We have growers' cooperatives in the hills asking for a small walk-behind harvester on tracks for tuber mustard. Today people cut it by hand, bent over, in winter rain and mud. The machine should take one row, cut the root, pick up the tuber and carry the crop on board. The co-ops own and rent out the machines, and their own fitters repair them, so wearing parts should be ordinary spares. We expect to build 50 a year, at no more than 45,000 yuan each in parts and labour.

Tubers run from 70 to 150 mm across, and one with leaves and soil can weigh 4 kg. It should hold 70 kg of crop and work at 1 km/h for an eight-hour day, with no mains near the field, and travel at 2 km/h. Terraces slope up to 5 degrees, with short 15 degree ramps between them. The soil is soft: stay under 20 kPa loaded. It must pass an 850 mm gap and fit a 2.7 m truck bed, and weigh at most 230 kg empty. The cutting end must follow uneven ground by itself and lift at least 80 mm clear for turning. Keep it at 48 V, with 1,470 W of rated motors in all, which is what the fitters are equipped for. People will heave on the handles, so allow 300 N there. Everything that moves must stop when the operator lets go, and there must be an emergency stop within reach.

We're a normal farm machinery shop: welding, machining, sheet work, painting and assembly. Around us are foundries, forges, rubber and plastics moulders, laser cutters, gear cutters, platers, printing bureaus and board assemblers.

The designer's answer:

**What a soft terrace asks**

I budget 180 kg empty, but size for 280 kg loaded, because the pieces may come out heavier. That is 2,750 N. On two contact patches of 662 x 120 mm it gives 17 kPa. With rolling resistance at 0.16 of the weight (an estimate), a 5° slope needs about 680 N of pull and a 15° ramp about 1,140 N.

At 1 km/h I estimate 430 W: tracks 180, cutter and reel 130, elevator 70, controls and brakes 50. Eight hours take 3.4 kWh.

**Three choices that set the layout**

| Question | Taken | Loses, and why |
|---|---|---|
| Energy | 550 W petrol generator, 450 W charger, 48 V 20 Ah battery: 42 kg | Lead-acid alone: at least 3.4 / 0.96 = 3.5 battery sets, 84 kg, and mains every night |
| Lifting | Claws on a chain, 15° off upright | A cleated belt at 45°: the 564 mm rise takes 564 mm of length instead of 151, so 2,366 becomes 2,779 mm and misses the truck bed |
| Cutting | Driven blade against a fixed knife | A drawn share: on a 5° slope the tracks have only 140 N of rated pull to spare |

The head hangs in front, the hopper lies over the tracks, and generator and control box sit behind as counterweight. The batteries lie low between the tracks.

**Tracks that don't load the gearing**

Each gearhead hangs on a 25 mm C45 shaft, with a torque arm on a rubber mount. The shaft runs in two flange bearings, so track pull bypasses the gears. I allow 1,640 N of track pull on the hub, twice the peak drive force, 89 mm outside the bearing's middle: 146 N m / 1,534 mm³ = 95 MPa in bending. With half the loaded weight on that sprocket as well it is 124 MPa. C45 yields at about 305, but the shaft turns under load, so fatigue at its collar's sharp corners has to be worked out.

Road wheels and idler run between two rows of guide horns, and the sprockets outside them. A track therefore comes off with the idler slackened and the outer sprocket removed.

**From neck to claw**

The 180 mm blade turns 8 mm above the skid soles, with the knife 4 mm over it. Four rubber paddles sweep the tuber up a ramp. The two long ones reach 116 mm and the claws 255; the centres are 383 apart, so 12 mm remains between them.

Six claws and one leaf finger follow at 279 mm. At 0.70 m/s about two claws pass each second. The tuber leaves over the top wheel at about 1.1 m/s. Falling 0.36 m to the rim takes 0.27 s, so it travels 0.30 m; the hopper starts 282 mm behind the wheel's centre, and a flat front rim, 25 mm wide, would end at 307 and catch the tuber. So the front wall ends in a 45° lip that leans 35 mm forward and leads it in; the lip's edge is folded down, so that it doesn't cut. The raised head's claws pass it at about 14 mm. Whether a tuber always drops in has to be tested.

**A head that floats**

The head pivots on two posts. The actuator's rear pin rides in a 25 mm slot, so the skids can lift the head by about 54 mm without it. To lift, the pin bears on the slot's end. A stalled actuator puts 1.5 kN on each post: 390 N m / 2,250 mm³ = 173 MPa, where S235 yields at 235. A gusset ties each post's foot to the hull side, so this moment doesn't rest on the cross tube's 2 mm wall.

**Drives against their loads**

| Axis | Needs | Has |
|---|---|---|
| Each track | 340 N x 0.110 m = 37 N m at 5°; 62 at 15° | 45 N m rated, 90 peak |
| Elevator wheel | Three 4 kg claws: 14 N m, about 20 with friction | 20 x 39/19 = 41 N m; limiter slips at 25 |
| Blade | Cutting force unknown | 8 N m, about 80 N at the rim |
| Lift | 45 kg x 9.81 x 0.5 m / 0.335 m = 0.66 kN (estimate) | 3 kN, self-locking |

Motors: 2 x 350 + 500 + 200 + 70 = 1,470 W. With its adapter and brake the elevator motor is 312 mm long and the head plates stand 260 apart, so it sits outside.

**Materials and processes at fifty a year**

No made piece needs a mould or die. Flat parts are laser cut, and stainless is kept mostly for crop contact.

| Pieces | Material | Process, and what it asks |
|---|---|---|
| Hull, frame, posts, skids | S235 | Laser, saw, weld, powder; lands for fillets |
| Hopper, trough, claws, finger | 304 | Laser, brake or roll, TIG; 1.2 to 6 mm |
| Head and rear plates, deck, console, control box | 5052 | Laser, brake; tight bend radii, to be tried first |
| Mast, bridge | 6061 | Laser, 10 mm, no bends |
| Shafts, axles, wheel hubs | C45 | Turning; standard keys |
| Track sprockets | Acetal | Milled from one side |
| Road wheels, idlers | Acetal | Turned; bearing seat from each end |
| Knife | 420 | Laser, harden, grind |
| Paddles, liners | EPDM | Laser from sheet |
| Handlebar | 304 tube 22 x 2 | Bending |

Half of 300 N at 247 mm from the clamps puts 37 N m into each handle leg: 37,000 / 577 = 64 MPa.

Tracks, motors, bearings, chains, bevel gearbox, actuator, blade, batteries, generator and switchgear are bought.

**Cables that must move**

Drivers, fuses, contactor and board sit in a gasketed box; the charger is outside on its wall, and one more fuse on the battery's post. Battery cable is 10 mm². The head's leads hang in a loop beside the actuator, which lift and float draw out. The hold-to-run lever cuts the drivers' enable line without passing through the controller. The stop button opens the main contactor, and the brakes of tracks and elevator close. Its third pole earths the generator's ignition, which stops the engine.

**Building and mending**

1. Weld and coat the frame.
2. Fit axles, bearings and travel drives.
3. Build the head on its near plate, slide the cutter in from the front, and hang the head.
4. Fit wheels and tracks.
5. Fit batteries, rear plates, control box, generator and console.
6. Close with deck and hopper.

In service, track tension is set from outside. The batteries come out after hopper, deck and strap, fourteen screws besides their terminals.

**Check against the brief**

- Tubers 70 to 150 mm: **missed** at the top. The throat under the reel is 123 mm and the guides stand 147 apart, so about 120 mm is the limit. Larger ones stay hand work. To take 150, the reel must stand at least 150 - 123 = 27 mm further off the ramp and also further forward, so that longer paddles still reach a 70 mm tuber and clear the claws. The guides must move apart, with cutter, bed and claws worked out anew. Feeding and throwing of the rest: to be tested.
- 4 kg on a claw: met on torque, about 20 N m against 25.
- 70 kg on board: to be tested with leafy crop; 0.16 m³ needs 430 kg/m³ and a level heap. The hopper is emptied by hand.
- 1 and 2 km/h: met, 2.5 km/h at 60 rpm.
- Eight hours: to be tested. On level ground the estimate is 430 W against the charger's 8 A x 48 V = 384 (450 is its cap), with refuelling; the missing 46 W take 0.37 of the battery's 0.96 kWh in eight hours, and a 5° climb also draws on the battery.
- Slopes: met on torque going straight, at 15° within the peak rating; turning on a slope and tipping to be tested.
- 20 kPa: met as a mean, 17, or (230 + 70) x 9.81 N / 0.159 m² = 18.5 kPa if the additions use up the weight limit; the catalogue tracks must keep this contact area; at the tracks' ends it is missed, by estimate. 17.3 x (1 + 6 x 17 / 662) = 20 kPa: with the head raised, the centre of mass may lie 17 mm off the tracks' middle. But on the ground the skids take about 31 kg, 0.99 m ahead of that middle, which moves the load on the tracks back by 31 x 0.99 / 249 = 0.12 m, so no centre of mass suits both positions. A spring must take at least two thirds of that load off the skids, and the centre of mass must be worked out to suit. Without the spring, the skids' soles press with about 45 kg x 9.81 x 0.5 / 0.72 / 0.0157 m² = 19.5 kPa (estimate); if the weighed head gives more than 20, they must grow.
- 850 mm gap: met, 771. Truck bed: met, 2,366 with the head raised. That leaves 79 mm of width for other tracks, and 334 mm of length for the reel's move.
- 230 kg: the pieces add up to about 207 kg, over my 180 budget but inside the limit; to be weighed with guards and catalogue tracks on.
- Ground following: to be tested. Lift: met, 90 mm at the lowest point.
- 1,470 W: met, by the sum above. 48 V: met for battery and motors, missed between generator and charger, at 230 V. A generator with a 48 V charging output must replace the pair, unless the buyer's fitters can work on 230 V: a question to the buyer.
- Handles, 300 N: met for the tube's legs, 64 MPa, or 128 if one grip takes it all, where 304 yields at about 200; panel, clamps and the tube's pin holes to be tested.
- Stopping: tracks, head and lift are wired as asked; stopping times to be tested. The stop button is within reach, 0.28 m from the grips' ends. Three loaded claws would run back with 14 N m, so the elevator motor has a spring-applied brake: 1 N m x 15 x 39/19 = 31 N m at the wheel, more than the limiter passes. The stop button also stops the engine, but by a contact that closes, so a broken lead would go unnoticed: the operator must try it each day. When the lever is let go the engine runs on; whether it may do so at halts, to charge, is a question to the buyer.
- Rain and mud: electronics sealed, hull and hopper drained; the sealing of the head motors and the generator is to be tested.
- Ordinary spares: met for bearings, chains and batteries. The blade needs four fixing holes to suit the arbor; tracks, track sprockets, road wheels, idlers, skids, knife and paddles are special: missed for those. Tracks and sprockets must become a catalogue pair, with the running gear worked out to suit; whether skids, knife and paddles may stay special is a question to the buyer.
- 45,000 yuan: not costed; parts and labour must be priced before release. Laser-cut flats, no tooling and catalogue drives serve it.

Other weak spots: the hull clears the ground by only 42 mm. Claws, blade and chains run partly open, so people must keep away. Fixed guards must close all but the crop's way in and out: missed. Their openings have to be worked out from how far an arm reaches in, and their edges from the raised head's way past the hopper; they take from the 23 kg left. The elevator motor reaches 446 mm from the centre, so the harvested side belongs on that side.

**Open points, not yet in the model that follows**

- Hold up release: guards, 150 mm tubers, catalogue tracks and sprockets, the 230 V circuit, the pressure at the tracks' ends, the drive shafts' fatigue, the costing.

design.py (build123d, millimetres) builds the pieces and their assembly, and ends with product, the parts list, where each made piece names the folder of its shop programs. Its other words: bodies: what moves as one, the first standing still; joins: how the copies of a body hold; joints: a tree, each at 0 in the pose drawn; stops: copies that meet at the end of a range; loops: pins that close a linkage; couples: gears, screws, belts and cables; followers: pushed along until they touch; rolls: how it runs on the floor; cables: drawn only; order: each copy with the way it comes from, and how far; show: about six seconds of the product at work; along: threaded on before the wire is fixed; pushed: stays until it is moved on; carries: the load of its use; yearly: how many are made in a year; spec: the ratings, loads, sizes and flows of such a product; drives: what moves each axis; tools: tool points with their payload. Part 1 of 5:

FILE: design.py
"""Walk-behind tracked harvester for tuber mustard: root cutter, feed reel, claw elevator, hopper, petrol-electric drive.

x runs to the rear, y to the far side, z up; the origin lies on the floor under the track sprockets.
Side plates are sketched in side view (x, z). The elevator has its own axes: v to the rear, u up along the chain.
"""

from functools import cache
from math import acos, asin, atan2, copysign, cos, degrees, hypot, pi, radians, sin, sqrt, tan

from build123d import *


SIDES = (-1, 1)  # near, far
PITCH = {3: 0.5, 4: 0.7, 5: 0.8, 6: 1, 8: 1.25, 10: 1.5, 12: 1.75, 14: 2}  # ISO 261
CLEAR = {3: 3.4, 4: 4.5, 5: 5.5, 6: 6.6, 8: 9, 10: 11, 12: 13, 14: 15}  # ISO 273
LEAD, EDGE = 0.5, 0.3  # lead-in of bores and shaft ends, broken edge
DRIVE_TAP, AXLE_TAP, BAR_TAP, SHAFT_TAP = 25, 21, 21, 18  # depths of blind threads
SLEEVE_BORE, SPACER_BORE, CENTRE_D = 8.5, 15.25, 6  # the last is a shaft's centre hole
CENTRE_L = CENTRE_D / 2 / tan(radians(30))

# Tracks
TRACK_Y, TRACK_W = 240, 120  # half the gauge, width
AXLE_Z, TRACK_PITCH, TRACK_TEETH, TRACK_SPAN = 125, 26.5, 26, 25  # the span counts pitches from sprocket to idler
IDLER_X = TRACK_SPAN * TRACK_PITCH
TRACK_R, CARCASS, TREAD, TREAD_BARS = 105, 10, 10, 30
COG_H, COG_W, COG_ROW = 15, 18, 24  # the two rows of teeth inside the track
HORN_H, HORN_FOOT, HORN_TIP = 22, (28, 10), (14, 6)  # two rows of guide horns: the wheels run between them, the sprockets outside them
SPROCKET_T, SPROCKET_ROOT, SPROCKET_FLANK = 20, 4, 27
HUB_D, HUB_L, HUB_SPIGOT_D, HUB_SPIGOT_L, HUB_PCD = 78, 76, 40, SPROCKET_T, 60
HUB_PIN_D, HUB_PIN_L, PIN_POCKET = 8, 24, (8.1, 13)  # spring pins ISO 8752 drive each sprocket by blind holes in its back
CAP_D, CAP_H, CAP_T, CAP_POCKET = 44, 8, 4, 28  # the boss that keeps the outer sprocket on, with the end screw sunk in it
HUB_WASHER = (25, 44, 4)  # ISO 7089 M24, behind the inner sprocket
ROAD_D, ROAD_W, ROAD_X = 100, 48, (180, 325, 470)
ROAD_Z = TREAD + CARCASS + ROAD_D / 2
IDLER_HOLES, IDLER_HOLE_D, IDLER_HOLE_R = 6, 45, 62
BEARING_BORE, BEARING_D, BEARING_W, BEARING_RING = 15, 35, 11, 21.4  # 6202-2RS
BEARING_SUNK, WHEEL_BORE, COLLAR_L, AXLE_D, AXLE_THREAD = 2, 30, 21, 25, 24
AXLE_FLATS, AXLE_FLATS_L = 22, 11  # for a spanner
COACH_L, COACH_NECK, COACH_SEAT = 140, 8.4, 15  # the idler's bolt DIN 603 M8, its square
BEAM_W, BEAM_H, BEAM_L, AXLE_BODY = 30, 50, 420, AXLE_D - 0.05  # the tube that carries the road wheels' axles, and their fit in it
GUARD_Y, GUARD_Z, GUARD_H, GUARD_T, GUARD_X = 275, 167, 44, 8, (130, 700)
GUARD_BOLTS, SLIDE_BOLTS, SLIDE_T, TAKE_UP = (220, 338, 487), (608, 666), 6, 12
LUG_X, LUG_L, LUG_HOLE = 540, 35, 20  # a spanner reaches the tension screw between road wheel and idler

# Frame and hull
TUBE, TUBE_WALL, TUBE_R = 40, 2, 4
RAIL_Y, RAIL_X, FRAME_Z = 278, (-48, 803), 330
CROSS_X, CROSS_L = (100, 320, 783), 2 * RAIL_Y - TUBE
FASCIA_STEP, FASCIA_Z, FASCIA_SCREWS = 310, (270, 293), (0, 250, 500, 750)
RIVNUT_D, RIVNUT_HEAD, RIVNUT_L = 7, 9, 12  # countersunk rivet nut M5
DECK_T, DECK_SCREW_Y, HOPPER_SCREW_Y = 1.5, 235, 100
BAR_W, BAR_T = 30, 15  # flat bar of posts and lugs
PLATE_T, SHEET_T = 4, 2
HULL_Y, HULL_Z, HULL_X, HULL_TAIL, HULL_NOSE_Z = 166, 47, (-74, 792), 950, 185
HULL_TOP, FLOOR_Z, HULL_OUT = FRAME_Z - TUBE, HULL_Z + SHEET_T, HULL_Y + PLATE_T
HULL_PORT = (0, 240, 150, 44)  # cable way in the rear wall: y, z, width, height
COVER_X, COVER_LIP, COVER_SCREWS = 160, 24, [(s * 90, HULL_NOSE_Z - 14) for s in SIDES]  # keeps soil and leaves off the travel drives
RIB_X, RIB_H, LIMBER = 305, 50, 12  # the rib across the floor takes the actuator's thrust; water passes its corners
REAR_BOLTS = [(x, z) for x in (845, 925) for z in (205, 265)]

# Travel drives
DRIVE_D, DRIVE_KEY, DRIVE_END, DRIVE_COLLAR = 25, (8, 7, 4), 4, 32  # key DIN 6885: width, height, depth in the shaft
UCFL_HOLES, UCFL_FOOT, UCFL_H, UCFL_SUNK = 99, 13, 35.7, 1.7  # UCFL205
DRIVE_FIT = DRIVE_D - 0.03  # slides through the bearings and the gearhead
GEARBOX_Y, GEARBOX_L, GEARBOX_W, GEARBOX_TOP, GEARBOX_FOOT, GEARBOX_MOTOR_Z = 84, 100, 74, 50, -64, -22
GEARBOX_FEET, DRAIN_D = [(x, y) for x in (-35, 35) for y in (-22, 22)], 20  # a drain lies under each foot's screw
STAY_T, STAY_W, STAY_H, STAY_TAB, STAY_MOUNT_D, STAY_MOUNT_Z = 4, 90, 28, (56, 42), 40, 78  # the gearhead hangs on its shaft; a torque arm on a rubber mount keeps it from turning
STAY_Z = AXLE_Z + GEARBOX_FOOT - STAY_T
HUB_Y = TRACK_Y - HUB_L / 2 - HUB_SPIGOT_L
DRIVE_L = HUB_Y + HUB_L + 2 * HUB_SPIGOT_L - LEAD - DRIVE_END
GEAR_KEY_L, HUB_KEY_L = 70, 70
GEAR_KEY_AT, HUB_KEY_AT = GEARBOX_Y - DRIVE_END, TRACK_Y - DRIVE_END

# Hopper
HOPPER_X, HOPPER_L, HOPPER_W, HOPPER_TOP, HOPPER_T, HOPPER_R = 85, 790, 650, 710, 1.2, 170
RIM_W, RIM_H = 25, 35
CHUTE, CHUTE_FOLD = 35, 12  # the front wall's lip slopes inward, so that a tuber can't rest on it; its edge is folded down
HOPPER_DRAIN_X, HOPPER_DRAIN_D = 830, 16  # behind the hull
HOPPER_Z = FRAME_Z + DECK_T
HOPPER_H, HOPPER_SIDE = HOPPER_TOP - HOPPER_Z, HOPPER_W / 2 - RIM_W

# Head
HEAD_Y, HEAD_Z, HEAD_T, HEAD_FLANGE = 130, 70, 4, 38  # inner face, lower edge, thickness, the lower edge's flange
HEAD_OUT, NECK_Y = HEAD_Y + HEAD_T, HEAD_Y - HEAD_T
HEAD_NOSE, HEAD_BROW, HEAD_SEAM = (-760, 250), (-362, 655), ((-195, HEAD_Z), (-48, 592))
NOSE_R, BROW_R, NECK_Z, NECK_LAP = 80, 50, 195, 30
LAP_Z = range(230, 511, 70)
OPENING, OPENING_D = (-341, 360), 138
TRIM_OVER, TRIM_DEEP, TRIM_WALL = 3, 12, 2.5
LINER_T, LINER_DEEP, LINER_ENDS = 2, 50, (0.15, 0.85)  # black rubber inside the edges spares the tubers; its ends as shares of slope and top
PLUG_AT, PLUG_THREAD = (-87, 302), 20
BAR_D = 20
PIVOT, POST_Y, POST_TOP = (65, 570), 135, 595
POST_FOOT = 225  # the posts run on past the cross tube, and a gusset ties each foot to the hull side
POST_GUSSET_T, POST_GUSSET_L, POST_LAND = 6, 80, 6  # its thickness, its length on the hull side, the land for a weld
LIFT_LOOP = (100, 195)  # the lowest point of the loop in the head's cables, over the drive cover
FLOAT_LOOP = (285, 175)  # the same in the actuator's leads, which the float draws out
PIVOT_D, PIVOT_L, PIVOT_WASHER, PIVOT_PLAY = 12, 20, 2, 0.8  # shoulder screw ISO 7379 on a washer ISO 7089
BUSH_D, BUSH_BORE, BUSH_FLANGE = 16, 12.1, 22  # the press fit closes the bore by 0.05
LIFT_BAR, LIFT_BAR_D, LIFT_EAR, LIFT_PIN_D, LIFT_RANGE = (-20, 235), 25, (243, 235), 10, (-1.5, 7)
FLOAT = 25  # the actuator's pin rides in a slot: the skids lift the head by up to 54 without it

# Elevator
TOP_WHEEL, LEAN = (-197, 875), 15
CHAIN_P, CHAIN_ROLLER, CHAIN_PLATE, CHAIN_PIN = 12.7, 8.5, 11.8, 4.45  # ISO 606 08B-1
WHEEL_TEETH, CHAIN_SPAN, CLAW_LINKS, FIRST_CLAW = 62, 46, 22, 13.3  # the last three count links
WHEEL_R, CHAIN_C, CHAIN_LINKS = CHAIN_P / 2 / sin(pi / WHEEL_TEETH), CHAIN_SPAN * CHAIN_P, 2 * CHAIN_SPAN + WHEEL_TEETH
LOW_WHEEL = (TOP_WHEEL[0] - CHAIN_C * sin(radians(LEAN)), TOP_WHEEL[1] - CHAIN_C * cos(radians(LEAN)))
FINGER_STATION, PIN_PHASE = 3, (FIRST_CLAW + 0.5) % 1
STATIONS = [FIRST_CLAW + k * CLAW_LINKS for k in range(CHAIN_LINKS // CLAW_LINKS)]
WHEEL_TURN = PIN_PHASE * 360 / WHEEL_TEETH
WHEEL_T, WHEEL_RIM, WHEEL_SPOKE, WHEEL_PCD = 6, 100, 44, 54
WHEEL_HUB_D, WHEEL_SPIGOT, WHEEL_HUB_HALF, WHEEL_FLANGE = 70, 35, 18, 10
SHAFT_D, SHAFT_KEY, SHAFT_COLLAR, WHEEL_KEY_L = 20, (6, 6, 3.5), 25, 28  # key DIN 6885
UCF_SQUARE, UCF_HOLES, UCF_FOOT, UCF_H = 86, 64, 11, 33.3  # UCF204
MAST_Y, MAST_T, MAST_W, MAST_FOOT_W, MAST_U = 54, 10, 120, 220, (117, 259, 317)
MAST_BOLTS = [(v, u) for u in (147, 229) for v in (-88, 88)]
JACK_U, TAKE_UP_U, JACK_Y = 199, 270, 30
INDEX_AT, INDEX_GAP = (70, 10), 5  # the sensor counts the lower wheel's spokes
BRIDGE_BOLTS = [(s * v, u) for v, u in ((84, -43), (104, 62)) for s in SIDES]
TOP_SHAFT_END, LOW_SHAFT_END = 99, 124
LINK_TOP, LINK_L, LINK_W, LINK_T, LINK_HOLES = 8.9, 23, 38, 1.6, 25.4  # ISO 606 08B attachment K1, holes for M4
CLAW_T, CLAW_W, CLAW_FOOT, CLAW_REACH, CLAW_LIP, CLAW_ELBOW_R = 2, 100, (12, -54), 106, 98, 16  # the foot's toe and back; the elbow lies so far out from the pitch line
CLAW_FLARE, TINE_L, TINE_Y, TINE_GAP = 12, 50, 28, 16  # the lip opens outward; a large tuber rides between its two pointed tines
ARM_DEEP, ARM_FLARE, ARM_SWEEP, CHEEK_SHORT = 26, (33, 22), (85, 34), 4  # a cheek: its depth, corner and radius of its root and of its sweep, and how far it ends behind the tines
GUSSET_T, GUSSET_TOE, GUSSET_ANGLE = 4, 4, 35  # it stiffens the claw's root, and its slope keeps a tuber from wedging between foot and lip
HEEL_T, HEEL_L, HEEL_W, CLAW_FOOT_W, SOIL_HOLE_D, SOIL_HOLE_AT = 3, 50, 16, 60, 26, (24, 56)  # soil falls through two holes in the claw's back
FOOT_Z = LINK_TOP + HEEL_T
CLAW_TIP = (CLAW_FOOT[1] + CLAW_LIP * cos(radians(CLAW_FLARE)), CLAW_REACH + CLAW_LIP * sin(radians(CLAW_FLARE)))
FINGER_T, FINGER_FOOT, SPUR_BACK, SPUR_TIP, FINGER_NOTCH, PRONG_TIP = 6, (-27, 24), (9, 31), (-13, 49), (-5, 13), (-32, 29)  # along the chain, and out from its pitch line

# Elevator drive
DRIVE_P, DRIVE_ROLLER, PINION_TEETH, GEAR_TEETH, DRIVE_C, DRIVE_Y = 9.525, 6.35, 19, 39, 173.5, 116  # ISO 606 06B-1, 66 links
MOTOR_AT, MOTOR_TRAVEL = (0, -DRIVE_C), 8  # the motor slides in slots to tension the chain
ADAPTER_D, ADAPTER_T, MOTOR_PILOT, MOTOR_PCD, MOTOR_SHAFT = 122, 16, 50, 84, 16
GEARHEAD_D, GEARHEAD_L, MOTOR_D, MOTOR_L, MOTOR_CAP_D = 104, 88, 90, 292, 82  # the motor's length includes 40 for its brake
MOTOR_CABLE_D, TIES = 8, ((GEARHEAD_D, 69), (MOTOR_D, 218))  # cable ties: round what diameter, how far out
LIMITER_Y, LIMITER_KEY_L = 98, 20

# Cutter
CUTTER_MOTOR, CUTTER_MOTOR_D, CUTTER_MOTOR_L, CUTTER_PCD, CUTTER_PILOT = (-526, 131), 50, 108, 40, 22
CUTTER_SHAFT, CUTTER_KEY, CUTTER_TRAVEL = 12, (4, 4, 2.5), 4  # key DIN 6885; the motor slides in slots to tension the chain
CUTTER_TEETH, REEL_TEETH, CUTTER_C, CUTTER_SLOPE, CUTTER_Y = 12, 24, 189.5, 15.5, 120  # ISO 606 06B-1, 58 links
BLADE_X, REEL_Z = CUTTER_MOTOR[0] - CUTTER_C * cos(radians(CUTTER_SLOPE)), CUTTER_MOTOR[1] + CUTTER_C * sin(radians(CUTTER_SLOPE))
BEVEL, BEVEL_Y, BEVEL_HOLES, BEVEL_TAP, BEVEL_RATIO, SPINDLE_D, SPINDLE_L = 65, -77, 45, 16, 2, 12, 30  # its through shaft carries the reel, its fast shaft turns the blade
BRACKET_T, BRACKET_X, BRACKET_H, BRACKET_LIFT, BRACKET_BOLT_Z = 4, (-21, 58), 32, 12, 21  # its wall's ends from the spindle; spacers lift it over the chain
BRACKET_Z, BRACKET_BOLTS = REEL_Z + BEVEL / 2 + BRACKET_LIFT, [BLADE_X + x - s * 12 for x, s in zip(BRACKET_X, SIDES)]
BLADE_D, BLADE_T, BLADE_Z, BLADE_BORE, BLADE_PCD = 180, 2, 12, 20, 36  # it cuts 8 over the skids' soles
ARBOR_D, ARBOR_FLANGE, ARBOR_FLANGE_T, ARBOR_SHOULDER, ARBOR_SCREWS = 20, 50, 6, 26, (9, 21)
ARBOR_L, ARBOR_BORE_L = round(REEL_Z - BEVEL / 2 - 3 - BLADE_Z - BLADE_T), SPINDLE_L + 2
KFL_L, KFL_W, KFL_HOLES, KFL_FOOT, KFL_H, KFL_RING = 90, 55, 71, 11, 20, (2, 24)  # flange bearing KFL004; its inner ring from the foot
CIRCLIP_GROOVE, CIRCLIP_T = (19, 1.3), 1.2  # DIN 471 20
KNIFE_T, KNIFE_X, KNIFE_Y, KNIFE_ANGLE, KNIFE_BEVEL, KNIFE_GAP = 3, (-804, -684), (0, 60, 115), 40, 20, 4
KNIFE_Z, KNIFE_BOLTS = BLADE_Z + BLADE_T + KNIFE_GAP, [(-775, 100), (-700, 100), (-718, 62)]
SHARE_T, SHARE_X, SHARE_TOP, SHARE_BOLTS = 4, (-812, -746, -575), 102, (-732, -592)  # the cutter's frame: prongs, walls, rear edge
SHARE_Z, MOUTH_Y, MOUTH_X = KNIFE_Z + KNIFE_T, (-62, -22, 18, 84), (-765, -734, -700)  # the V that takes the neck
NOSE_X, NOSE_L, NOSE_Y, NOSE_Z, NOSE_T, NOSE_BEND, NOSE_BOLTS, FLANGE_HOLE_Y = -680, 172, (136, 290), 8, 3, 24, 136, 153
SKID_Z, SKID_Y, SKID_RISE, SKID_RAMPS, SKID_LIP = 4, (182, 280), 34, (65, 21), 16

# Feed reel and trough
REEL_SHAFT, REEL_KEY, REEL_HUB, REEL_Y, REEL_SEAT, REEL_SET_SCREW, REEL_TURN = 15, (5, 5, 3), 28, (-41, 59), 35, 27, 80
REEL_W, PADDLE_T, PADDLE_SCREWS, PADDLE_STRIP, PADDLE_SLEEVE = REEL_Y[1] - REEL_Y[0], 12, (16, 84), (20, 2), 10  # sleeves in the rubber take the screws' preload
PADDLE_L = (113, 76)  # long and short paddles in turn, from the axis; the long ones pass the claws' tips at 12
STRIPPER_T, STRIPPER_Y, PADDLE_SLIT = 4, (2, 66), (14, 19)  # one rib stands in the paddles' slits, one beside them; the slit's width and root
STRIPPER_X, STRIPPER_Z, STRIPPER_R = -621, (274, 318), 36  # the bar's rear face, its edges; the ribs end so far from the reel's axis
BED_T, BED_FLOOR, BED_X, BED_GAP, CREST_ANGLE, BOOT_ANGLE, BED_END = 1.5, SHARE_Z + SHARE_T, -688, 16, 33, 40, 10  # a ramp under the reel, then a hollow that the claws sweep
BED_R = round(hypot(CLAW_TIP[0], WHEEL_R + CLAW_TIP[1])) + BED_GAP  # a tuber of 140 passes under the chain
BED_BOLT_Z, GUIDE_SPACER = 90, 55
BED_BOLTS, GUIDE_Y = [(-460, BED_BOLT_Z), (-285, BED_BOLT_Z), (-545, 350)], HEAD_Y - GUIDE_SPACER - BED_T
GUIDE_FRONT, GUIDE_R, GUIDE_TOP = (-658, 300), 140, 160  # its upper front corner; its inner edge round the wheel, and how far that runs up the chain
FUNNEL_L, FUNNEL_ANGLE, FUNNEL_Z = 95, 20, (45, 160)
SENSOR_D = 12

# Rear
SHELF_Z, SHELF_X, SHELF_FLANGE, SHELF_BOLTS, SHELF_BOLT_Z = 576, (890, 1152), 34, (915, 1135), 557
REAR_X, REAR_Z, REAR_TAB = (868, 1168), 152, 822
ARM_ANGLE, ARM_ROOT, ARM_L, ARM_W = 50, 1160, 114, 102
ISOLATOR_AT, CONSOLE_BOLTS, SWITCH_D = (53, -48), [(50, -135), (82, -20)], 22  # across the arm, along it; panel holes IEC 60947-5-1
CONSOLE_T, CONSOLE_FRONT, CONSOLE_BACK, CONSOLE_SIDE = 4, 105, 36, 150
SWITCH_X, SWITCH_Y, CONSOLE_PORT_Y = 74, (-55, 0, 55), 145
SECOND_POLE = 10  # its terminals, from the middle of the stop button's contact block
STOP_D, STOP_NECK, STOP_H = 40, 33, 45  # the whole mushroom stands above the handlebar
STRIP, STRIP_Z = (36, 100, 20), -68  # terminal strip under the console
STRIP_SCREWS = [(s * (STRIP[1] / 2 - 6), STRIP_Z) for s in SIDES]
HANDLE_D, HANDLE_WALL, HANDLE_R, HANDLE_Y = 22, 2, 45, 180
HANDLE_RISE, HANDLE_ANGLE, HANDLE_DROOP, HANDLE_REACH, GRIP_L = 148, 77, 8, 185, 100
CLAMP_X, CLAMP_Y, CLAMP_L, CLAMP_W, CLAMP_H, CLAMP_HOLES, CLAMP_GAP = 36, 105, 52, 20, 16, 36, 1
CLAMP_PIN, CLAMP_PIN_L = 6, 32  # a spring pin through clamp and tube keeps the handlebar from turning
GENERATOR_X, GENERATOR_L, GENERATOR_W, GENERATOR_H, TANK_H, MOUNT_D, MOUNT_H = 1032, 184, 330, 232, 50, 30, 20
OUTLET_AT, OUTLET_D, OUTLET_DEEP = (2 - GENERATOR_L / 2, -130, 165), 37, 17  # socket CEE 7/3 for the charger
GENERATOR_FEET = [(x, y) for x in (-65, 65) for y in (-125, 125)]

# Electrics
BATTERY, BATTERY_X, STRAP_W, STRAP_FOOT, PAD_L = (77, 181, 170), 544, 40, 32, 140
BATTERY_L = 4 * BATTERY[0]
STRAP_BOLTS = [s * (BATTERY_L / 2 + 22) for s in SIDES]
BOX_X, BOX_Z, BOX_H, BOX_DEEP, BOX_T, BOX_FLANGE = 975, 345, 330, 120, 2.5, 26
BOX_SCREWS = [(y, z) for y in (-120, 120) for z in (60,)]
BOX_OPENING = (300, 320)
LID_SCREWS = [(x, s * (BOX_H / 2 + 12)) for s in SIDES for x in (-120, 0, 120)] + [(s * (BOX_OPENING[0] / 2 + 10), y) for s in SIDES for y in (-60, 60)]
LID_T, FOAM_T, FOAM_SET, LID_SPACER_D = 4, 6, 4, 10  # gasket and battery pad: free and squeezed
BOX_EARTH, HULL_EARTH = (100, -66), (112, 240)
BOARD, BOARD_AT, BOARD_LIFT, BOARD_T = (120, 90), (-88, 102), 12, 1.6
BOARD_HOLES = [(x, y) for x in (-55, 0, 55) for y in (-40, 40)]
BOARD_PLUGS = {  # where the keyed sockets stand on the board
    "supply": (-42, -36), "actuator": (-20, -36), "index": (13, -36), "bus": (26, -36), "coil": (41, -36),
    "console": (-27, 37), "travel": (11, 37), "elevator": (26, 37), "cutter": (42, 37),
}
MODULES = {  # centre on the wall of the control box; width, height, depth
    "Travel driver": ((-89, -20), (120, 110, 40)),
    "Elevator driver": ((1, -20), (55, 110, 34)),
    "Cutter driver": ((60, -20), (55, 110, 34)),
    "Contactor": ((122, -5), (50, 80, 60)),
    "Converter": ((72, -120), (56, 70, 30)),
    "Fuse": ((130, -108), (34, 90, 28)),
    "Minus bar": ((-8, 100), (30, 90, 24)),
    "Precharge resistor": ((30, 100), (30, 90, 26)),
    "Fuse block": ((100, 100), (96, 80, 36)),
}
CHARGER_AT, CHARGER = (64, 96), (200, 120, 50)  # outside on that wall, in the open air
ENTRY_AT, ENTRY, ENTRY_PITCH, ENTRY_HOLE = (-58, -122), (168, 42), 21, 11
ENTRY_TWIN = 5  # between the two leads of a twin way
ENTRY_WAYS = [((k - 3.5) * ENTRY_PITCH, y) for y in (-10, 10) for k in range(8)]
ENTRY_SCREWS = [(s * (ENTRY[0] / 2 + 9), 0) for s in SIDES]


# Geometry


def polar(r, angle):
    return r * cos(radians(angle)), r * sin(radians(angle))


def circle_of(d, count, first=0):
    return [polar(d / 2, first + k * 360 / count) for k in range(count)]


def square_of(side):
    return [(x * side / 2, y * side / 2) for x in SIDES for y in SIDES]


def side_view(v, u):
    """A place of the elevator as x and z."""
    c, s = polar(1, LEAN)
    return LOW_WHEEL[0] + v * c + u * s, LOW_WHEEL[1] - v * s + u * c


def seam_x(z):
    (x0, z0), (x1, z1) = HEAD_SEAM
    return x0 + (x1 - x0) * (z - z0) / (z1 - z0)


def on_arm(across_it, along_it):
    """A place on a handle arm as x and z, counted from its upper end corner."""
    c, s = polar(1, ARM_ANGLE)
    return ARM_ROOT + (ARM_L + along_it) * c + across_it * s, SHELF_Z + (ARM_L + along_it) * s - across_it * c


def outline(corners, bevel=False):
    """A face from corners (x, y) or (x, y, radius); with bevel, the third number is a chamfer."""
    runs = []
    for before, here, after in zip(corners[-1:] + corners[:-1], corners, corners[1:] + corners[:1]):
        p, r = Vector(*here[:2]), here[2] if len(here) > 2 else 0
        a, b = (Vector(*before[:2]) - p).normalized(), (Vector(*after[:2]) - p).normalized()
        if not r:
            runs.append([p])
        elif bevel:
            runs.append([p + a * r, p + b * r])
        else:
            half = acos(a.dot(b)) / 2
            runs.append([p + a * (r / tan(half)), p + (a + b).normalized() * (r / sin(half) - r), p + b * (r / tan(half))])
    edges = []
    for run, following in zip(runs, runs[1:] + runs[:1]):
        if len(run) > 1:
            edges.append(Edge.make_three_point_arc(*run) if len(run) == 3 else Edge.make_line(*run))
        if (following[0] - run[-1]).length > 1e-6:
            edges.append(Edge.make_line(run[-1], following[0]))
    face = Face(Wire(edges))
    return face if face.normal_at().Z > 0 else -face


def beside(line, left):
    """The open line of corners, shifted to its left."""
    points = [Vector(*c[:2]) for c in line]
    ways = [(b - a).normalized() for a, b in zip(points, points[1:])]
    shifted = []
    for corner, p, a, b in zip(line, points, ways[:1] + ways, ways + ways[-1:]):
        q = p + Vector(-a.Y - b.Y, a.X + b.X) * (left / (1 + a.dot(b)))
        shifted.append((q.X, q.Y, corner[2] - left * copysign(1, a.cross(b).Z) if len(corner) > 2 else 0))
    return shifted


def band(line, left0, left1):
    return outline(beside(line, left0) + beside(line, left1)[::-1])


def bend_r(t):
    return t if t < 3 else 4


def folded(line, t):
    """Section of a bent sheet: the metal lies left of the line. A corner's third number is its inside radius, if not the usual one."""
    corners = [line[0]]
    for a, b, c in zip(line, line[1:], line[2:]):
        turns_left = (b[0] - a[0]) * (c[1] - b[1]) > (b[1] - a[1]) * (c[0] - b[0])
        corners.append((*b[:2], (b[2] if len(b) > 2 else bend_r(t)) + t * turns_left))
    return band(corners + [line[-1]], 0, t)


def turned(corners):
    """Half section of a round piece about Z, from corners (r, z) or (r, z, chamfer)."""
    return Plane.XZ * outline(corners, bevel=True)


def pierce(d, spots):
    """Round holes in the sketch at hand."""
    with Locations(*spots):
        Circle(d / 2, mode=Mode.SUBTRACT)


def slots(width, travel, spots, angle=0):
    with Locations(*spots):
        SlotCenterToCenter(travel, width, rotation=angle, mode=Mode.SUBTRACT)


def holes(d, spots, on=Plane.XY, depth=None):
    """Holes in the part at hand, square to a plane."""
    with Locations(*[on.location * Pos(*spot) for spot in spots]):
        Hole(d / 2, depth)


def tapped(m, depth, spots, on):
    """Blind tapped holes into a plane: countersink, thread, then four pitches of core hole and the drill's point."""
    core, floor = (m - PITCH[m]) / 2, depth + 4 * PITCH[m]
    profile = turned([(0, 0), (m / 2 + 0.3, 0), (m / 2, -0.3), (m / 2, -depth), (core, -depth), (core, -floor), (0, -floor - core * tan(radians(31)))])
    with Locations(*[on.location * Pos(*spot) for spot in spots]):
        add(Solid.revolve(profile, 360, Axis.Z), mode=Mode.SUBTRACT)


def block(x, y, z, mode=Mode.ADD):
    """A box between limits, in the part at hand."""
    with Locations((sum(x) / 2, sum(y) / 2, sum(z) / 2)):
        Box(x[1] - x[0], y[1] - y[0], z[1] - z[0], mode=mode)


def barrel(d, start, end, at=(0, 0), on=Plane.XY, mode=Mode.ADD):
    """A cylinder square to a plane, in the part at hand."""
    with Locations(on.location * Pos(*at, (start + end) / 2)):
        Cylinder(d / 2, end - start, mode=mode)


def facing_down(z):
    return Plane((0, 0, z), x_dir=(1, 0, 0), z_dir=(0, 0, -1))


def shaft_keyway(d, key, length, at):
    with BuildSketch(Plane.YZ.offset(d / 2 - key[2])) as slot:
        with Locations((0, at)):
            SlotOverall(length, key[0], rotation=90)
    extrude(slot.sketch, key[1], mode=Mode.SUBTRACT)


def keyway_top(d, key):
    return d / 2 + key[1] - key[2] + 0.3


def hub_keyway(d, key, z):
    block((0, keyway_top(d, key)), (-key[0] / 2, key[0] / 2), z, Mode.SUBTRACT)


def toothed(count, root_centre, root_r, tip_r, flank, first=0):
    """A wheel's outline: gaps with straight flanks at that half angle and a round root."""
    vertex, slope = root_centre - root_r / sin(radians(flank)), radians(flank)
    run = sqrt(tip_r**2 - (vertex * sin(slope)) ** 2) - vertex * cos(slope)
    half = degrees(asin(run * sin(slope) / tip_r))
    corners = []
    for k in range(count):
        angle = first + k * 360 / count
        corners += [polar(tip_r, angle - half), (*polar(vertex, angle), root_r), polar(tip_r, angle + half)]
    return outline(corners)


def pitch_r(pitch, teeth):
    return pitch / 2 / sin(pi / teeth)


def on_track(share, r):
    """A place on a track at that share of its length, from the top of the sprocket forward; its Y points outward."""
    s, half = share % 1 * (TRACK_TEETH + 2 * TRACK_SPAN), TRACK_TEETH / 2
    if s < half:
        x, angle = 0, s / half * 180
    elif s < half + TRACK_SPAN:
        x, angle = (s - half) * TRACK_PITCH, 180
    elif s < TRACK_TEETH + TRACK_SPAN:
        x, angle = IDLER_X, (s - TRACK_SPAN) / half * 180
    else:
        x, angle = IDLER_X - (s - TRACK_TEETH - TRACK_SPAN) * TRACK_PITCH, 0
    return Pos(x, 0) * Rot(0, 0, angle) * Pos(0, r)


def travelled(links):
    """Where a link stands, so many links past the foot of the rising run: mm up the line of centres, degrees turned."""
    laps, s = divmod(links, CHAIN_LINKS)
    back, s = divmod(s, CHAIN_LINKS / 2)
    run, turn = min(s, CHAIN_SPAN) * CHAIN_P, max(s - CHAIN_SPAN, 0) * 360 / WHEEL_TEETH
    return CHAIN_C - run if back else run, 360 * laps + 180 * back + turn


def chain_pin(links):
    run, turn = travelled(links)
    v, u = polar(WHEEL_R, 180 - turn)
    return v, u + run


# A chain drive: teeth of the large and the small sprocket, their distance, and where the large one's first gap lies. The small one lies toward -Y.
CUTTER_LINE = 90 - CUTTER_SLOPE
ELEVATOR_DRIVE, CUTTER_DRIVE = (GEAR_TEETH, PINION_TEETH, DRIVE_C, -WHEEL_TURN), (REEL_TEETH, CUTTER_TEETH, CUTTER_C, REEL_TURN - CUTTER_LINE)


def drive_sizes(drive):
    """Both pitch radii, and the slant of the straight runs."""
    gear_r, pinion_r = (pitch_r(DRIVE_P, teeth) for teeth in drive[:2])
    return gear_r, pinion_r, degrees(asin((gear_r - pinion_r) / drive[2]))


def drive_pins(drive):
    (gear, pinion, centres, first), (gear_r, pinion_r, slant) = drive, drive_sizes(drive)
    big, small = gear * (0.5 + slant / 180), pinion * (0.5 - slant / 180)
    straight = centres * cos(radians(slant)) / DRIVE_P
    total, pins = big + small + 2 * straight, []
    on_big = lambda s: Vector(*polar(gear_r, s * 360 / gear - slant))
    on_small = lambda s: Vector(0, -centres) + Vector(*polar(pinion_r, 180 + slant + s * 360 / pinion))
    for k in range(round(total)):
        s = ((slant + first) * gear / 360 + k * total / round(total)) % total
        if s < big:
            p = on_big(s)
        elif s < big + straight:
            p = on_big(big) + (on_small(0) - on_big(big)) * ((s - big) / straight)
        elif s < big + straight + small:
            p = on_small(s - big - straight)
        else:
            p = on_big(0) + (on_small(small) - on_big(0)) * ((total - s) / straight)
        pins.append((p.X, p.Y))
    return pins


def pinion_turn(drive):
    """Where the small sprocket's first gap lies."""
    v, u = min(drive_pins(drive), key=lambda p: p[1])
    return degrees(atan2(u + drive[2], v))


def round_wheel(angle, r):
    """A place as x and z, so many degrees to the rear from under the lower wheel."""
    down, back = polar(r, angle)
    return LOW_WHEEL[0] + back, LOW_WHEEL[1] - down


def bed_end(angle):
    """The end of the short flat that runs on from the bed's hollow."""
    (x, z), (dx, dz) = round_wheel(angle, BED_R), polar(copysign(BED_END, angle), angle)
    return x + dx, z + dz


BED_LINE = [bed_end(BOOT_ANGLE), (*round_wheel((BOOT_ANGLE - CREST_ANGLE) / 2, BED_R / cos(radians(BOOT_ANGLE + CREST_ANGLE) / 2)), BED_R),
            (*bed_end(-CREST_ANGLE), bend_r(BED_T)), (BED_X, BED_FLOOR + BED_T)]
GEAR_R, PINION_TURN = pitch_r(DRIVE_P, GEAR_TEETH), pinion_turn(ELEVATOR_DRIVE)
LAP_BOLTS = [(seam_x(z) - NECK_LAP / 2, z) for z in LAP_Z]
MOTOR_BOLTS, CUTTER_BOLTS = circle_of(MOTOR_PCD, 4), circle_of(CUTTER_PCD, 4, 45 - CUTTER_SLOPE)
HUB_PINS, WHEEL_SCREWS, BLADE_SCREWS = circle_of(HUB_PCD, 4, 45), circle_of(WHEEL_PCD, 4, 45), circle_of(BLADE_PCD, 4, 45)
HEAD_EDGE = [(HEAD_NOSE[0], HEAD_Z + 14), (*HEAD_NOSE, NOSE_R), (*HEAD_BROW, BROW_R), HEAD_SEAM[1]]
AXLES = [(x, ROAD_Z) for x in ROAD_X] + [(IDLER_X, AXLE_Z)]
WHEEL_IN = TRACK_Y - ROAD_W / 2  # inner face of road wheels and idler
AXLE_STEP, BEARING_SPAN = WHEEL_IN + BEARING_SUNK - HULL_OUT, ROAD_W - 2 * BEARING_SUNK


# Frame


def rivet_nut_seats(spots, wall):
    with Locations(*[wall.location * Pos(*spot) for spot in spots]):
        CounterSinkHole(RIVNUT_D / 2, RIVNUT_HEAD / 2, TUBE_WALL + 1, 90)


@cache
def make_rail():
    with BuildPart() as p:
        with BuildSketch(Plane.YZ):
            RectangleRounded(TUBE, TUBE, TUBE_R)
            RectangleRounded(TUBE - 2 * TUBE_WALL, TUBE - 2 * TUBE_WALL, TUBE_R - TUBE_WALL, mode=Mode.SUBTRACT)
        extrude(amount=RAIL_X[1] - RAIL_X[0])
        rivet_nut_seats([(x - RAIL_X[0], 0) for x in FASCIA_SCREWS], Plane.XZ.offset(TUBE / 2))
    return p.part


CROSS_HOLES = [s * y for s in SIDES for y in (HOPPER_SCREW_Y, DECK_SCREW_Y)]


@cache
def make_cross_tube():
    with BuildPart() as p:
        with BuildSketch(Plane.XZ):
            RectangleRounded(TUBE, TUBE, TUBE_R)
            RectangleRounded(TUBE - 2 * TUBE_WALL, TUBE - 2 * TUBE_WALL, TUBE_R - TUBE_WALL, mode=Mode.SUBTRACT)
        extrude(amount=CROSS_L / 2, both=True)
        rivet_nut_seats([(0, y) for y in CROSS_HOLES], Plane.XY.offset(TUBE / 2))
    return p.part


@cache
def make_post():
    with BuildPart() as p:
        with BuildSketch():
            Rectangle(BAR_W, BAR_T)
        extrude(amount=POST_TOP - POST_FOOT)
        with Locations(Plane.XZ.offset(BAR_T / 2).location * Pos(0, PIVOT[1] - POST_FOOT)):
            CounterSinkHole(BUSH_D / 2, BUSH_D / 2 + LEAD, counter_sink_angle=90)
    return p.part


@cache
def make_post_gusset():
    """Lies flat under a post's foot; its origin lies on the post's inner face."""
    half, reach = BAR_W / 2 + POST_LAND, HULL_Y - POST_Y
    with BuildPart() as p:
        extrude(outline([(-half, 0, 2), (half, 0, 2), (POST_GUSSET_L - half, reach - POST_LAND, 2), (POST_GUSSET_L - half, reach), (-half, reach)]), POST_GUSSET_T)
    return p.part


@cache
def make_tension_lug():
    with BuildPart() as p:
        with BuildSketch():
            Rectangle(BAR_T, BAR_W)
        extrude(amount=LUG_L)
        holes(10, [(0, LUG_HOLE)], Plane.YZ)
    return p.part


@cache
def make_hull_side():
    front, rear, low = HULL_X[0] - 6, HULL_X[1] + 6, HULL_Z - 5
    with BuildPart() as p:
        with BuildSketch():
            add(outline([(front, low, 12), (rear, low, 12), (rear + 25, HULL_NOSE_Z, 12), (HULL_TAIL, HULL_NOSE_Z, 8), (HULL_TAIL, HULL_TOP, 8),
                         (CROSS_X[0] - TUBE / 2 - 6, HULL_TOP, 5), (25, HULL_NOSE_Z + 10, 30), (front, HULL_NOSE_Z + 10, 12)]))
            pierce(DRIVE_COLLAR + 4, [(0, AXLE_Z)])
            pierce(CLEAR[14], [(s * UCFL_HOLES / 2, AXLE_Z) for s in SIDES])
            pierce(CLEAR[12], AXLES[:-1])
            with Locations(AXLES[-1]):
                RectangleRounded(2 * TAKE_UP + CLEAR[8], CLEAR[8], 0.5, mode=Mode.SUBTRACT)
            pierce(CLEAR[8], [(x, GUARD_Z) for x in GUARD_BOLTS] + REAR_BOLTS)
        extrude(amount=PLATE_T)
    return p.part


@cache
def make_floor_pan():
    port_y, port_z, port_w, port_h = HULL_PORT
    with BuildPart() as p:
        extrude(Plane.XZ * folded([(HULL_X[0], HULL_NOSE_Z - HULL_Z - SHEET_T), (HULL_X[0], 0), (HULL_X[1], 0), (HULL_X[1], HULL_TOP - HULL_Z - 4)], SHEET_T), HULL_Y, both=True)
        holes(CLEAR[8], [(BATTERY_X + x, 0) for x in STRAP_BOLTS])
        holes(DRAIN_D, [(x, s * GEARBOX_Y + y) for s in SIDES for x, y in GEARBOX_FEET] + [(x, s * 130) for x in (RIB_X - 30, HULL_X[1] - 30) for s in SIDES])
        holes(CLINCH_HOLE, [(y, z - HULL_Z) for y, z in COVER_SCREWS], Plane.YZ.offset(HULL_X[0]), SHEET_T + 1)
        holes(CLEAR[5], [(HULL_EARTH[0], HULL_EARTH[1] - HULL_Z)], Plane.YZ.offset(HULL_X[1]), SHEET_T + 1)
        with BuildSketch(Plane.YZ.offset(HULL_X[1])):
            with Locations((port_y, port_z - HULL_Z)):
                SlotOverall(port_w, port_h)
        extrude(amount=-SHEET_T, mode=Mode.SUBTRACT)
    return p.part


@cache
def make_bulkhead():
    front, (ear_x, ear_z), top = HULL_X[0] + SHEET_T, LIFT_EAR, HULL_NOSE_Z
    with BuildPart() as p:
        with BuildSketch():
            add(outline([(front, FLOOR_Z + 4), (front + 4, FLOOR_Z), (RIB_X, FLOOR_Z), (RIB_X, FLOOR_Z + RIB_H), (ear_x + 20, ear_z + 15, 10),
                         (ear_x - FLOAT - 13, ear_z + 15, 10), (ear_x - FLOAT - 13, top, 15), (front, top)]))
            pierce(CLEAR[14], [(s * UCFL_HOLES / 2, AXLE_Z) for s in SIDES])
            pierce(70, [(115, 115), (210, 115)])
            slots(LIFT_PIN_D + 0.2, FLOAT - 0.2, [(ear_x - FLOAT / 2, ear_z)])
        extrude(amount=PLATE_T)
    return p.part


@cache
def make_floor_rib():
    with BuildPart() as p:
        extrude(outline([(-HULL_Y, 0, LIMBER), (HULL_Y, 0, LIMBER), (HULL_Y, RIB_H), (-HULL_Y, RIB_H)], bevel=True), PLATE_T)
        holes(CLEAR[8] + 1, [(s * GEARBOX_Y, STAY_MOUNT_Z - FLOOR_Z) for s in SIDES])
    return p.part


@cache
def make_drive_cover():
    """Lies on the bulkhead; its origin lies in its underside."""
    t, front = DECK_T, HULL_X[0] - DECK_T
    with BuildPart() as p:
        extrude(Plane.XZ * folded([(COVER_X, COVER_LIP), (COVER_X, t), (front, t), (front, -COVER_LIP)], t), HULL_Y - 1, both=True)
        holes(CLEAR[6], [(y, z - HULL_NOSE_Z) for y, z in COVER_SCREWS], Plane.YZ.offset(front), t + 1)
    return p.part


BEAM_HOLES = [x - ROAD_X[1] for x in ROAD_X]


@cache
def make_track_beam():
    with BuildPart() as p:
        with BuildSketch(Plane.YZ):
            RectangleRounded(BEAM_W, BEAM_H, TUBE_R)
            RectangleRounded(BEAM_W - 2 * TUBE_WALL, BEAM_H - 2 * TUBE_WALL, TUBE_R - TUBE_WALL, mode=Mode.SUBTRACT)
        extrude(amount=BEAM_L / 2, both=True)
        holes(AXLE_D, [(x, 0) for x in BEAM_HOLES], Plane.XZ)
    return p.part


@cache
def make_deck():
    front, half = CROSS_X[0] - TUBE / 2 + 2, RAIL_Y + TUBE / 2
    with BuildPart() as p:
        with BuildSketch():
            add(outline([(front, -half, 4), (RAIL_X[1], -half, 4), (RAIL_X[1], half, 4), (front, half, 4)]))
            pierce(CLEAR[5], [(x, y) for x in CROSS_X for y in CROSS_HOLES])
        extrude(amount=DECK_T)
    return p.part


@cache
def make_fascia():
    deep, slim = FASCIA_Z
    with BuildPart() as p:
        with BuildSketch():
            add(outline([(RAIL_X[0], deep, 2), (FASCIA_STEP, deep, 2), (FASCIA_STEP, slim, 2), (RAIL_X[1], slim, 2), (RAIL_X[1], HOPPER_Z, 2), (RAIL_X[0], HOPPER_Z, 2)]))
            pierce(CLEAR[5], [(x, FRAME_Z - TUBE / 2) for x in FASCIA_SCREWS])
        extrude(amount=HOPPER_T)
    return p.part


# Running gear

DRIVE_COLLAR_AT = (HULL_Y - UCFL_SUNK - DRIVE_END, HUB_Y - HUB_WASHER[2] - DRIVE_END)
DRIVE_KEYS = [(2 * GEAR_KEY_AT + GEAR_KEY_L, 0), (HUB_KEY_L, HUB_KEY_AT)]  # the first is open at the end: the shaft slides over the gearhead's key


@cache
def make_drive_shaft():
    r, (z0, z1) = DRIVE_FIT / 2, DRIVE_COLLAR_AT
    with BuildPart() as p:
        revolve(turned([(0, CENTRE_L), (CENTRE_D / 2, 0), (r, 0, 1), (r, z0), (DRIVE_COLLAR / 2, z0, LEAD), (DRIVE_COLLAR / 2, z1, LEAD), (r, z1), (r, DRIVE_L, 1), (0, DRIVE_L)]), Axis.Z)
        for length, at in DRIVE_KEYS:
            shaft_keyway(DRIVE_D, DRIVE_KEY, length, at)
        tapped(10, DRIVE_TAP, [(0, 0)], Plane.XY.offset(DRIVE_L))
    return p.part


@cache
def make_torque_arm():
    """Its origin lies in its underside, under the drive shaft."""
    t, half, front, tail = STAY_T, STAY_W / 2, 2 - GEARBOX_L / 2, RIB_X - MOUNT_H
    with BuildPart() as p:
        extrude(Plane.YZ.offset(front) * folded([(-half, STAY_H), (-half, 0), (half, 0), (half, STAY_H)], t), tail - front - 4 * t)
        extrude(Plane.XZ * folded([(0, 0), (tail, 0), (tail, STAY_TAB[1])], t), STAY_TAB[0] / 2, both=True)
        holes(CLEAR[8], GEARBOX_FEET)
        holes(CLEAR[8], [(0, STAY_MOUNT_Z - STAY_Z)], Plane.YZ)
    return p.part


@cache
def make_sprocket_hub():
    bore, spigot, half, end = DRIVE_D / 2, HUB_SPIGOT_D / 2 - 0.02, HUB_L / 2, HUB_L / 2 + HUB_SPIGOT_L
    with BuildPart() as p:
        revolve(turned([(bore, -end, LEAD), (spigot, -end, LEAD), (spigot, -half), (HUB_D / 2, -half, LEAD), (HUB_D / 2, half, LEAD), (spigot, half), (spigot, end, LEAD), (bore, end, LEAD)]), Axis.Z)
        hub_keyway(DRIVE_D, DRIVE_KEY, (-end, end))
        r, deep = HUB_PIN_D / 2, HUB_PIN_L / 2
        pin_hole = turned([(0, 0), (r + EDGE, 0), (r, -EDGE), (r, -deep), (0, -deep - r * tan(radians(31)))])
        with Locations(*[face.location * Pos(*spot) for face in (Plane.XY.offset(half), facing_down(-half)) for spot in HUB_PINS]):
            add(Solid.revolve(pin_hole, 360, Axis.Z), mode=Mode.SUBTRACT)
    return p.part


@cache
def make_track_sprocket():
    """Its back lies on the hub; its face is plain."""
    with BuildPart() as p:
        extrude(toothed(TRACK_TEETH, TRACK_R - COG_H - 2 + SPROCKET_ROOT, SPROCKET_ROOT, TRACK_R, SPROCKET_FLANK, 90), SPROCKET_T)
        with Locations(facing_down(0)):
            CounterSinkHole(HUB_SPIGOT_D / 2, HUB_SPIGOT_D / 2 + EDGE, counter_sink_angle=90)
        holes(PIN_POCKET[0], HUB_PINS, facing_down(0), PIN_POCKET[1])
    return p.part


@cache
def make_hub_cap():
    bore, r, pocket = CLEAR[10] / 2, CAP_D / 2, CAP_POCKET / 2
    with BuildPart() as p:
        revolve(turned([(bore, 0, EDGE), (r, 0, LEAD), (r, CAP_H, 1.5), (pocket, CAP_H, LEAD), (pocket, CAP_T), (bore, CAP_T)]), Axis.Z)
    return p.part


AXLE_END = AXLE_STEP + BEARING_SPAN - 0.3
AXLE_SIDE = [(AXLE_BODY / 2, 0, 1), (AXLE_BODY / 2, AXLE_STEP - 5, LEAD), (10, AXLE_STEP - 5), (10, AXLE_STEP, 0.3), (BEARING_BORE / 2, AXLE_STEP), (BEARING_BORE / 2, AXLE_END, LEAD)]
AXLE_FLATS_AT = (AXLE_STEP - 5 - AXLE_FLATS_L, AXLE_STEP - 4)


@cache
def make_stub_axle():
    with BuildPart() as p:
        revolve(turned([(0, -AXLE_THREAD), (6, -AXLE_THREAD, 1.2), (6, 0), *AXLE_SIDE, (0, AXLE_END)]), Axis.Z)
        tapped(8, AXLE_TAP, [(0, 0)], Plane.XY.offset(AXLE_END))
        for s in SIDES:
            block((-AXLE_D, AXLE_D), sorted((s * AXLE_FLATS / 2, s * AXLE_D)), AXLE_FLATS_AT, Mode.SUBTRACT)
    return p.part

@cache
def make_idler_axle():
    """A coach bolt runs through it from the hull's slot, so that its nut lies outside the track."""
    bore = SLEEVE_BORE / 2
    with BuildPart() as p:
        revolve(turned([(bore, 0, COACH_SEAT / 2 - bore), *AXLE_SIDE, (bore, AXLE_END, EDGE)]), Axis.Z)
    return p.part


def wheel_section(d):
    seat, deep = BEARING_D / 2 - 0.045, BEARING_SUNK + BEARING_W  # the 6202 outer rings are pressed in, and the axle's screw traps the shoulder between them
    return turned([(seat, 0, 1), (d / 2, 0, 2), (d / 2, ROAD_W, 2), (seat, ROAD_W, 1), (seat, ROAD_W - deep), (WHEEL_BORE / 2, ROAD_W - deep), (WHEEL_BORE / 2, deep), (seat, deep)])


@cache
def make_road_wheel():
    with BuildPart() as p:
        revolve(wheel_section(ROAD_D), Axis.Z)
    return p.part


@cache
def make_idler():
    with BuildPart() as p:
        revolve(wheel_section(2 * TRACK_R), Axis.Z)
        holes(IDLER_HOLE_D, circle_of(2 * IDLER_HOLE_R, IDLER_HOLES))
    return p.part


def sleeve(d, bore, length):
    with BuildPart() as p:
        revolve(turned([(bore / 2, 0, EDGE), (d / 2, 0, EDGE), (d / 2, length, EDGE), (bore / 2, length, EDGE)]), Axis.Z)
    return p.part


def tie_bar(d, length, m=8):
    """Round bar, tapped at both ends."""
    with BuildPart() as p:
        revolve(turned([(0, 0), (d / 2, 0, LEAD), (d / 2, length, LEAD), (0, length)]), Axis.Z)
        for face in (facing_down(0), Plane.XY.offset(length)):
            tapped(m, BAR_TAP, [(0, 0)], face)
    return p.part


@cache
def make_bearing_spacer():
    return sleeve(BAR_D, SPACER_BORE, BEARING_SPAN - 2 * BEARING_W)


@cache
def make_axle_collar():
    return sleeve(BAR_D, SLEEVE_BORE, COLLAR_L)


@cache
def make_guard_spacer():
    return tie_bar(BAR_D, GUARD_Y - HULL_OUT)


@cache
def make_track_guard():
    with BuildPart() as p:
        with BuildSketch():
            with Locations((sum(GUARD_X) / 2, GUARD_Z)):
                RectangleRounded(GUARD_X[1] - GUARD_X[0], GUARD_H, 10)
            pierce(CLEAR[8], [(x, GUARD_Z) for x in GUARD_BOLTS])
        extrude(amount=GUARD_T)
        holes(8, [(x, GUARD_Z) for x in SLIDE_BOLTS])
    return p.part


@cache
def make_idler_slide():
    x0, x1, z0, z1 = SLIDE_BOLTS[0] - 28, SLIDE_BOLTS[1] + 28, GUARD_Z - 18, GUARD_Z + 18
    with BuildPart() as p:
        with BuildSketch():
            add(outline([(x0, z0, 8), (IDLER_X - 16, AXLE_Z - 20, 12), (x1, AXLE_Z - 20, 12), (x1, z1, 8), (x0, z1, 8)]))
            slots(CLEAR[8], 2 * TAKE_UP, [(x, GUARD_Z) for x in SLIDE_BOLTS])
            pierce(CLEAR[8], AXLES[-1:])
        extrude(amount=SLIDE_T)
    return p.part


# Hopper: its origin is the middle of the front lower edge

HOPPER_BODY = HOPPER_L - RIM_W


@cache
def make_hopper_trough():
    half = [(HOPPER_SIDE + HOPPER_T, 0, HOPPER_R), (HOPPER_SIDE + HOPPER_T, HOPPER_H - HOPPER_T), (HOPPER_W / 2 - HOPPER_T, HOPPER_H - HOPPER_T), (HOPPER_W / 2 - HOPPER_T, HOPPER_H - RIM_H)]
    with BuildPart() as p:
        extrude(Plane.YZ * folded([(-c[0], *c[1:]) for c in half[::-1]] + half, HOPPER_T), HOPPER_L)
        ear = HOPPER_SIDE + 3 * HOPPER_T  # the rim runs on to the rear corners
        block((HOPPER_BODY, HOPPER_L), (-ear, ear), (0, HOPPER_H), Mode.SUBTRACT)
        holes(CLEAR[5], [(x - HOPPER_X, s * HOPPER_SCREW_Y) for x in CROSS_X for s in SIDES])
        holes(HOPPER_DRAIN_D, [(HOPPER_DRAIN_X - HOPPER_X, s * HOPPER_SCREW_Y) for s in SIDES])
    return p.part


def hopper_end(line):
    with BuildPart() as p:
        extrude(Plane.XZ * folded(line, HOPPER_T), HOPPER_SIDE, both=True)
        inside = [(-HOPPER_SIDE, HOPPER_T, HOPPER_R), (HOPPER_SIDE, HOPPER_T, HOPPER_R), (HOPPER_SIDE, 2 * HOPPER_H), (-HOPPER_SIDE, 2 * HOPPER_H)]
        extrude(Plane.YZ * outline(inside), 2 * RIM_W, both=True, mode=Mode.INTERSECT)
    return p.part


@cache
def make_hopper_front():
    return hopper_end([(-CHUTE, HOPPER_H - CHUTE_FOLD), (-CHUTE, HOPPER_H), (0, HOPPER_H - CHUTE), (0, 0)])


@cache
def make_hopper_rear():
    return hopper_end([(0, 0), (0, HOPPER_H - HOPPER_T), (RIM_W - HOPPER_T, HOPPER_H - HOPPER_T), (RIM_W - HOPPER_T, HOPPER_H - RIM_H)])


# Head


def head_plate(side):
    """Sketched on its inner face; the flange along the lower edge points outward."""
    root, out = HEAD_Z + 2 * HEAD_T, -side
    x0, x1 = HEAD_NOSE[0], HEAD_SEAM[0][0]
    flange = [(root, 0), (HEAD_Z, 0), (HEAD_Z, out * HEAD_FLANGE)]
    with BuildPart() as p:
        with BuildSketch():
            add(outline([(x0, root), *HEAD_EDGE[1:], (x1, root + 12), (x1, root)]))
            pierce(OPENING_D, [OPENING])
            pierce(CLEAR[8], [side_view(*b) for b in MAST_BOLTS])
            pierce(CLEAR[6], LAP_BOLTS + BED_BOLTS + [(x, BED_BOLT_Z) for x in SHARE_BOLTS])
            if side < 0:
                pierce(CLEAR[8], [side_view(*b) for b in BRIDGE_BOLTS + [(0, JACK_U)]])
                slots(CLEAR[8], 2 * TAKE_UP, [side_view(0, TAKE_UP_U)], 90 - LEAN)
                pierce(MOTOR_PILOT - 20, [side_view(*MOTOR_AT)])
                slots(CLEAR[6], MOTOR_TRAVEL, [side_view(v, u - DRIVE_C) for v, u in MOTOR_BOLTS], 90 - LEAN)
                pierce(CLEAR[6], [(x, BRACKET_Z + BRACKET_BOLT_Z) for x in BRACKET_BOLTS])
                slots(CUTTER_PILOT + 0.3, CUTTER_TRAVEL, [CUTTER_MOTOR], -CUTTER_SLOPE)
                slots(CLEAR[4], CUTTER_TRAVEL, [(CUTTER_MOTOR[0] + x, CUTTER_MOTOR[1] + z) for x, z in CUTTER_BOLTS], -CUTTER_SLOPE)
        extrude(amount=out * HEAD_T)
        extrude(Plane.YZ.offset(x0) * folded(flange[::side], HEAD_T), x1 - x0)
        under = Plane.XZ.offset(-HEAD_Z)
        holes(CLEAR[6], [(NOSE_X + s * NOSE_BOLTS / 2, out * (FLANGE_HOLE_Y - HEAD_Y)) for s in SIDES], under, HEAD_T + 1)
    return p.part


@cache
def make_near_head_plate():
    return head_plate(-1)


@cache
def make_far_head_plate():
    return head_plate(1)
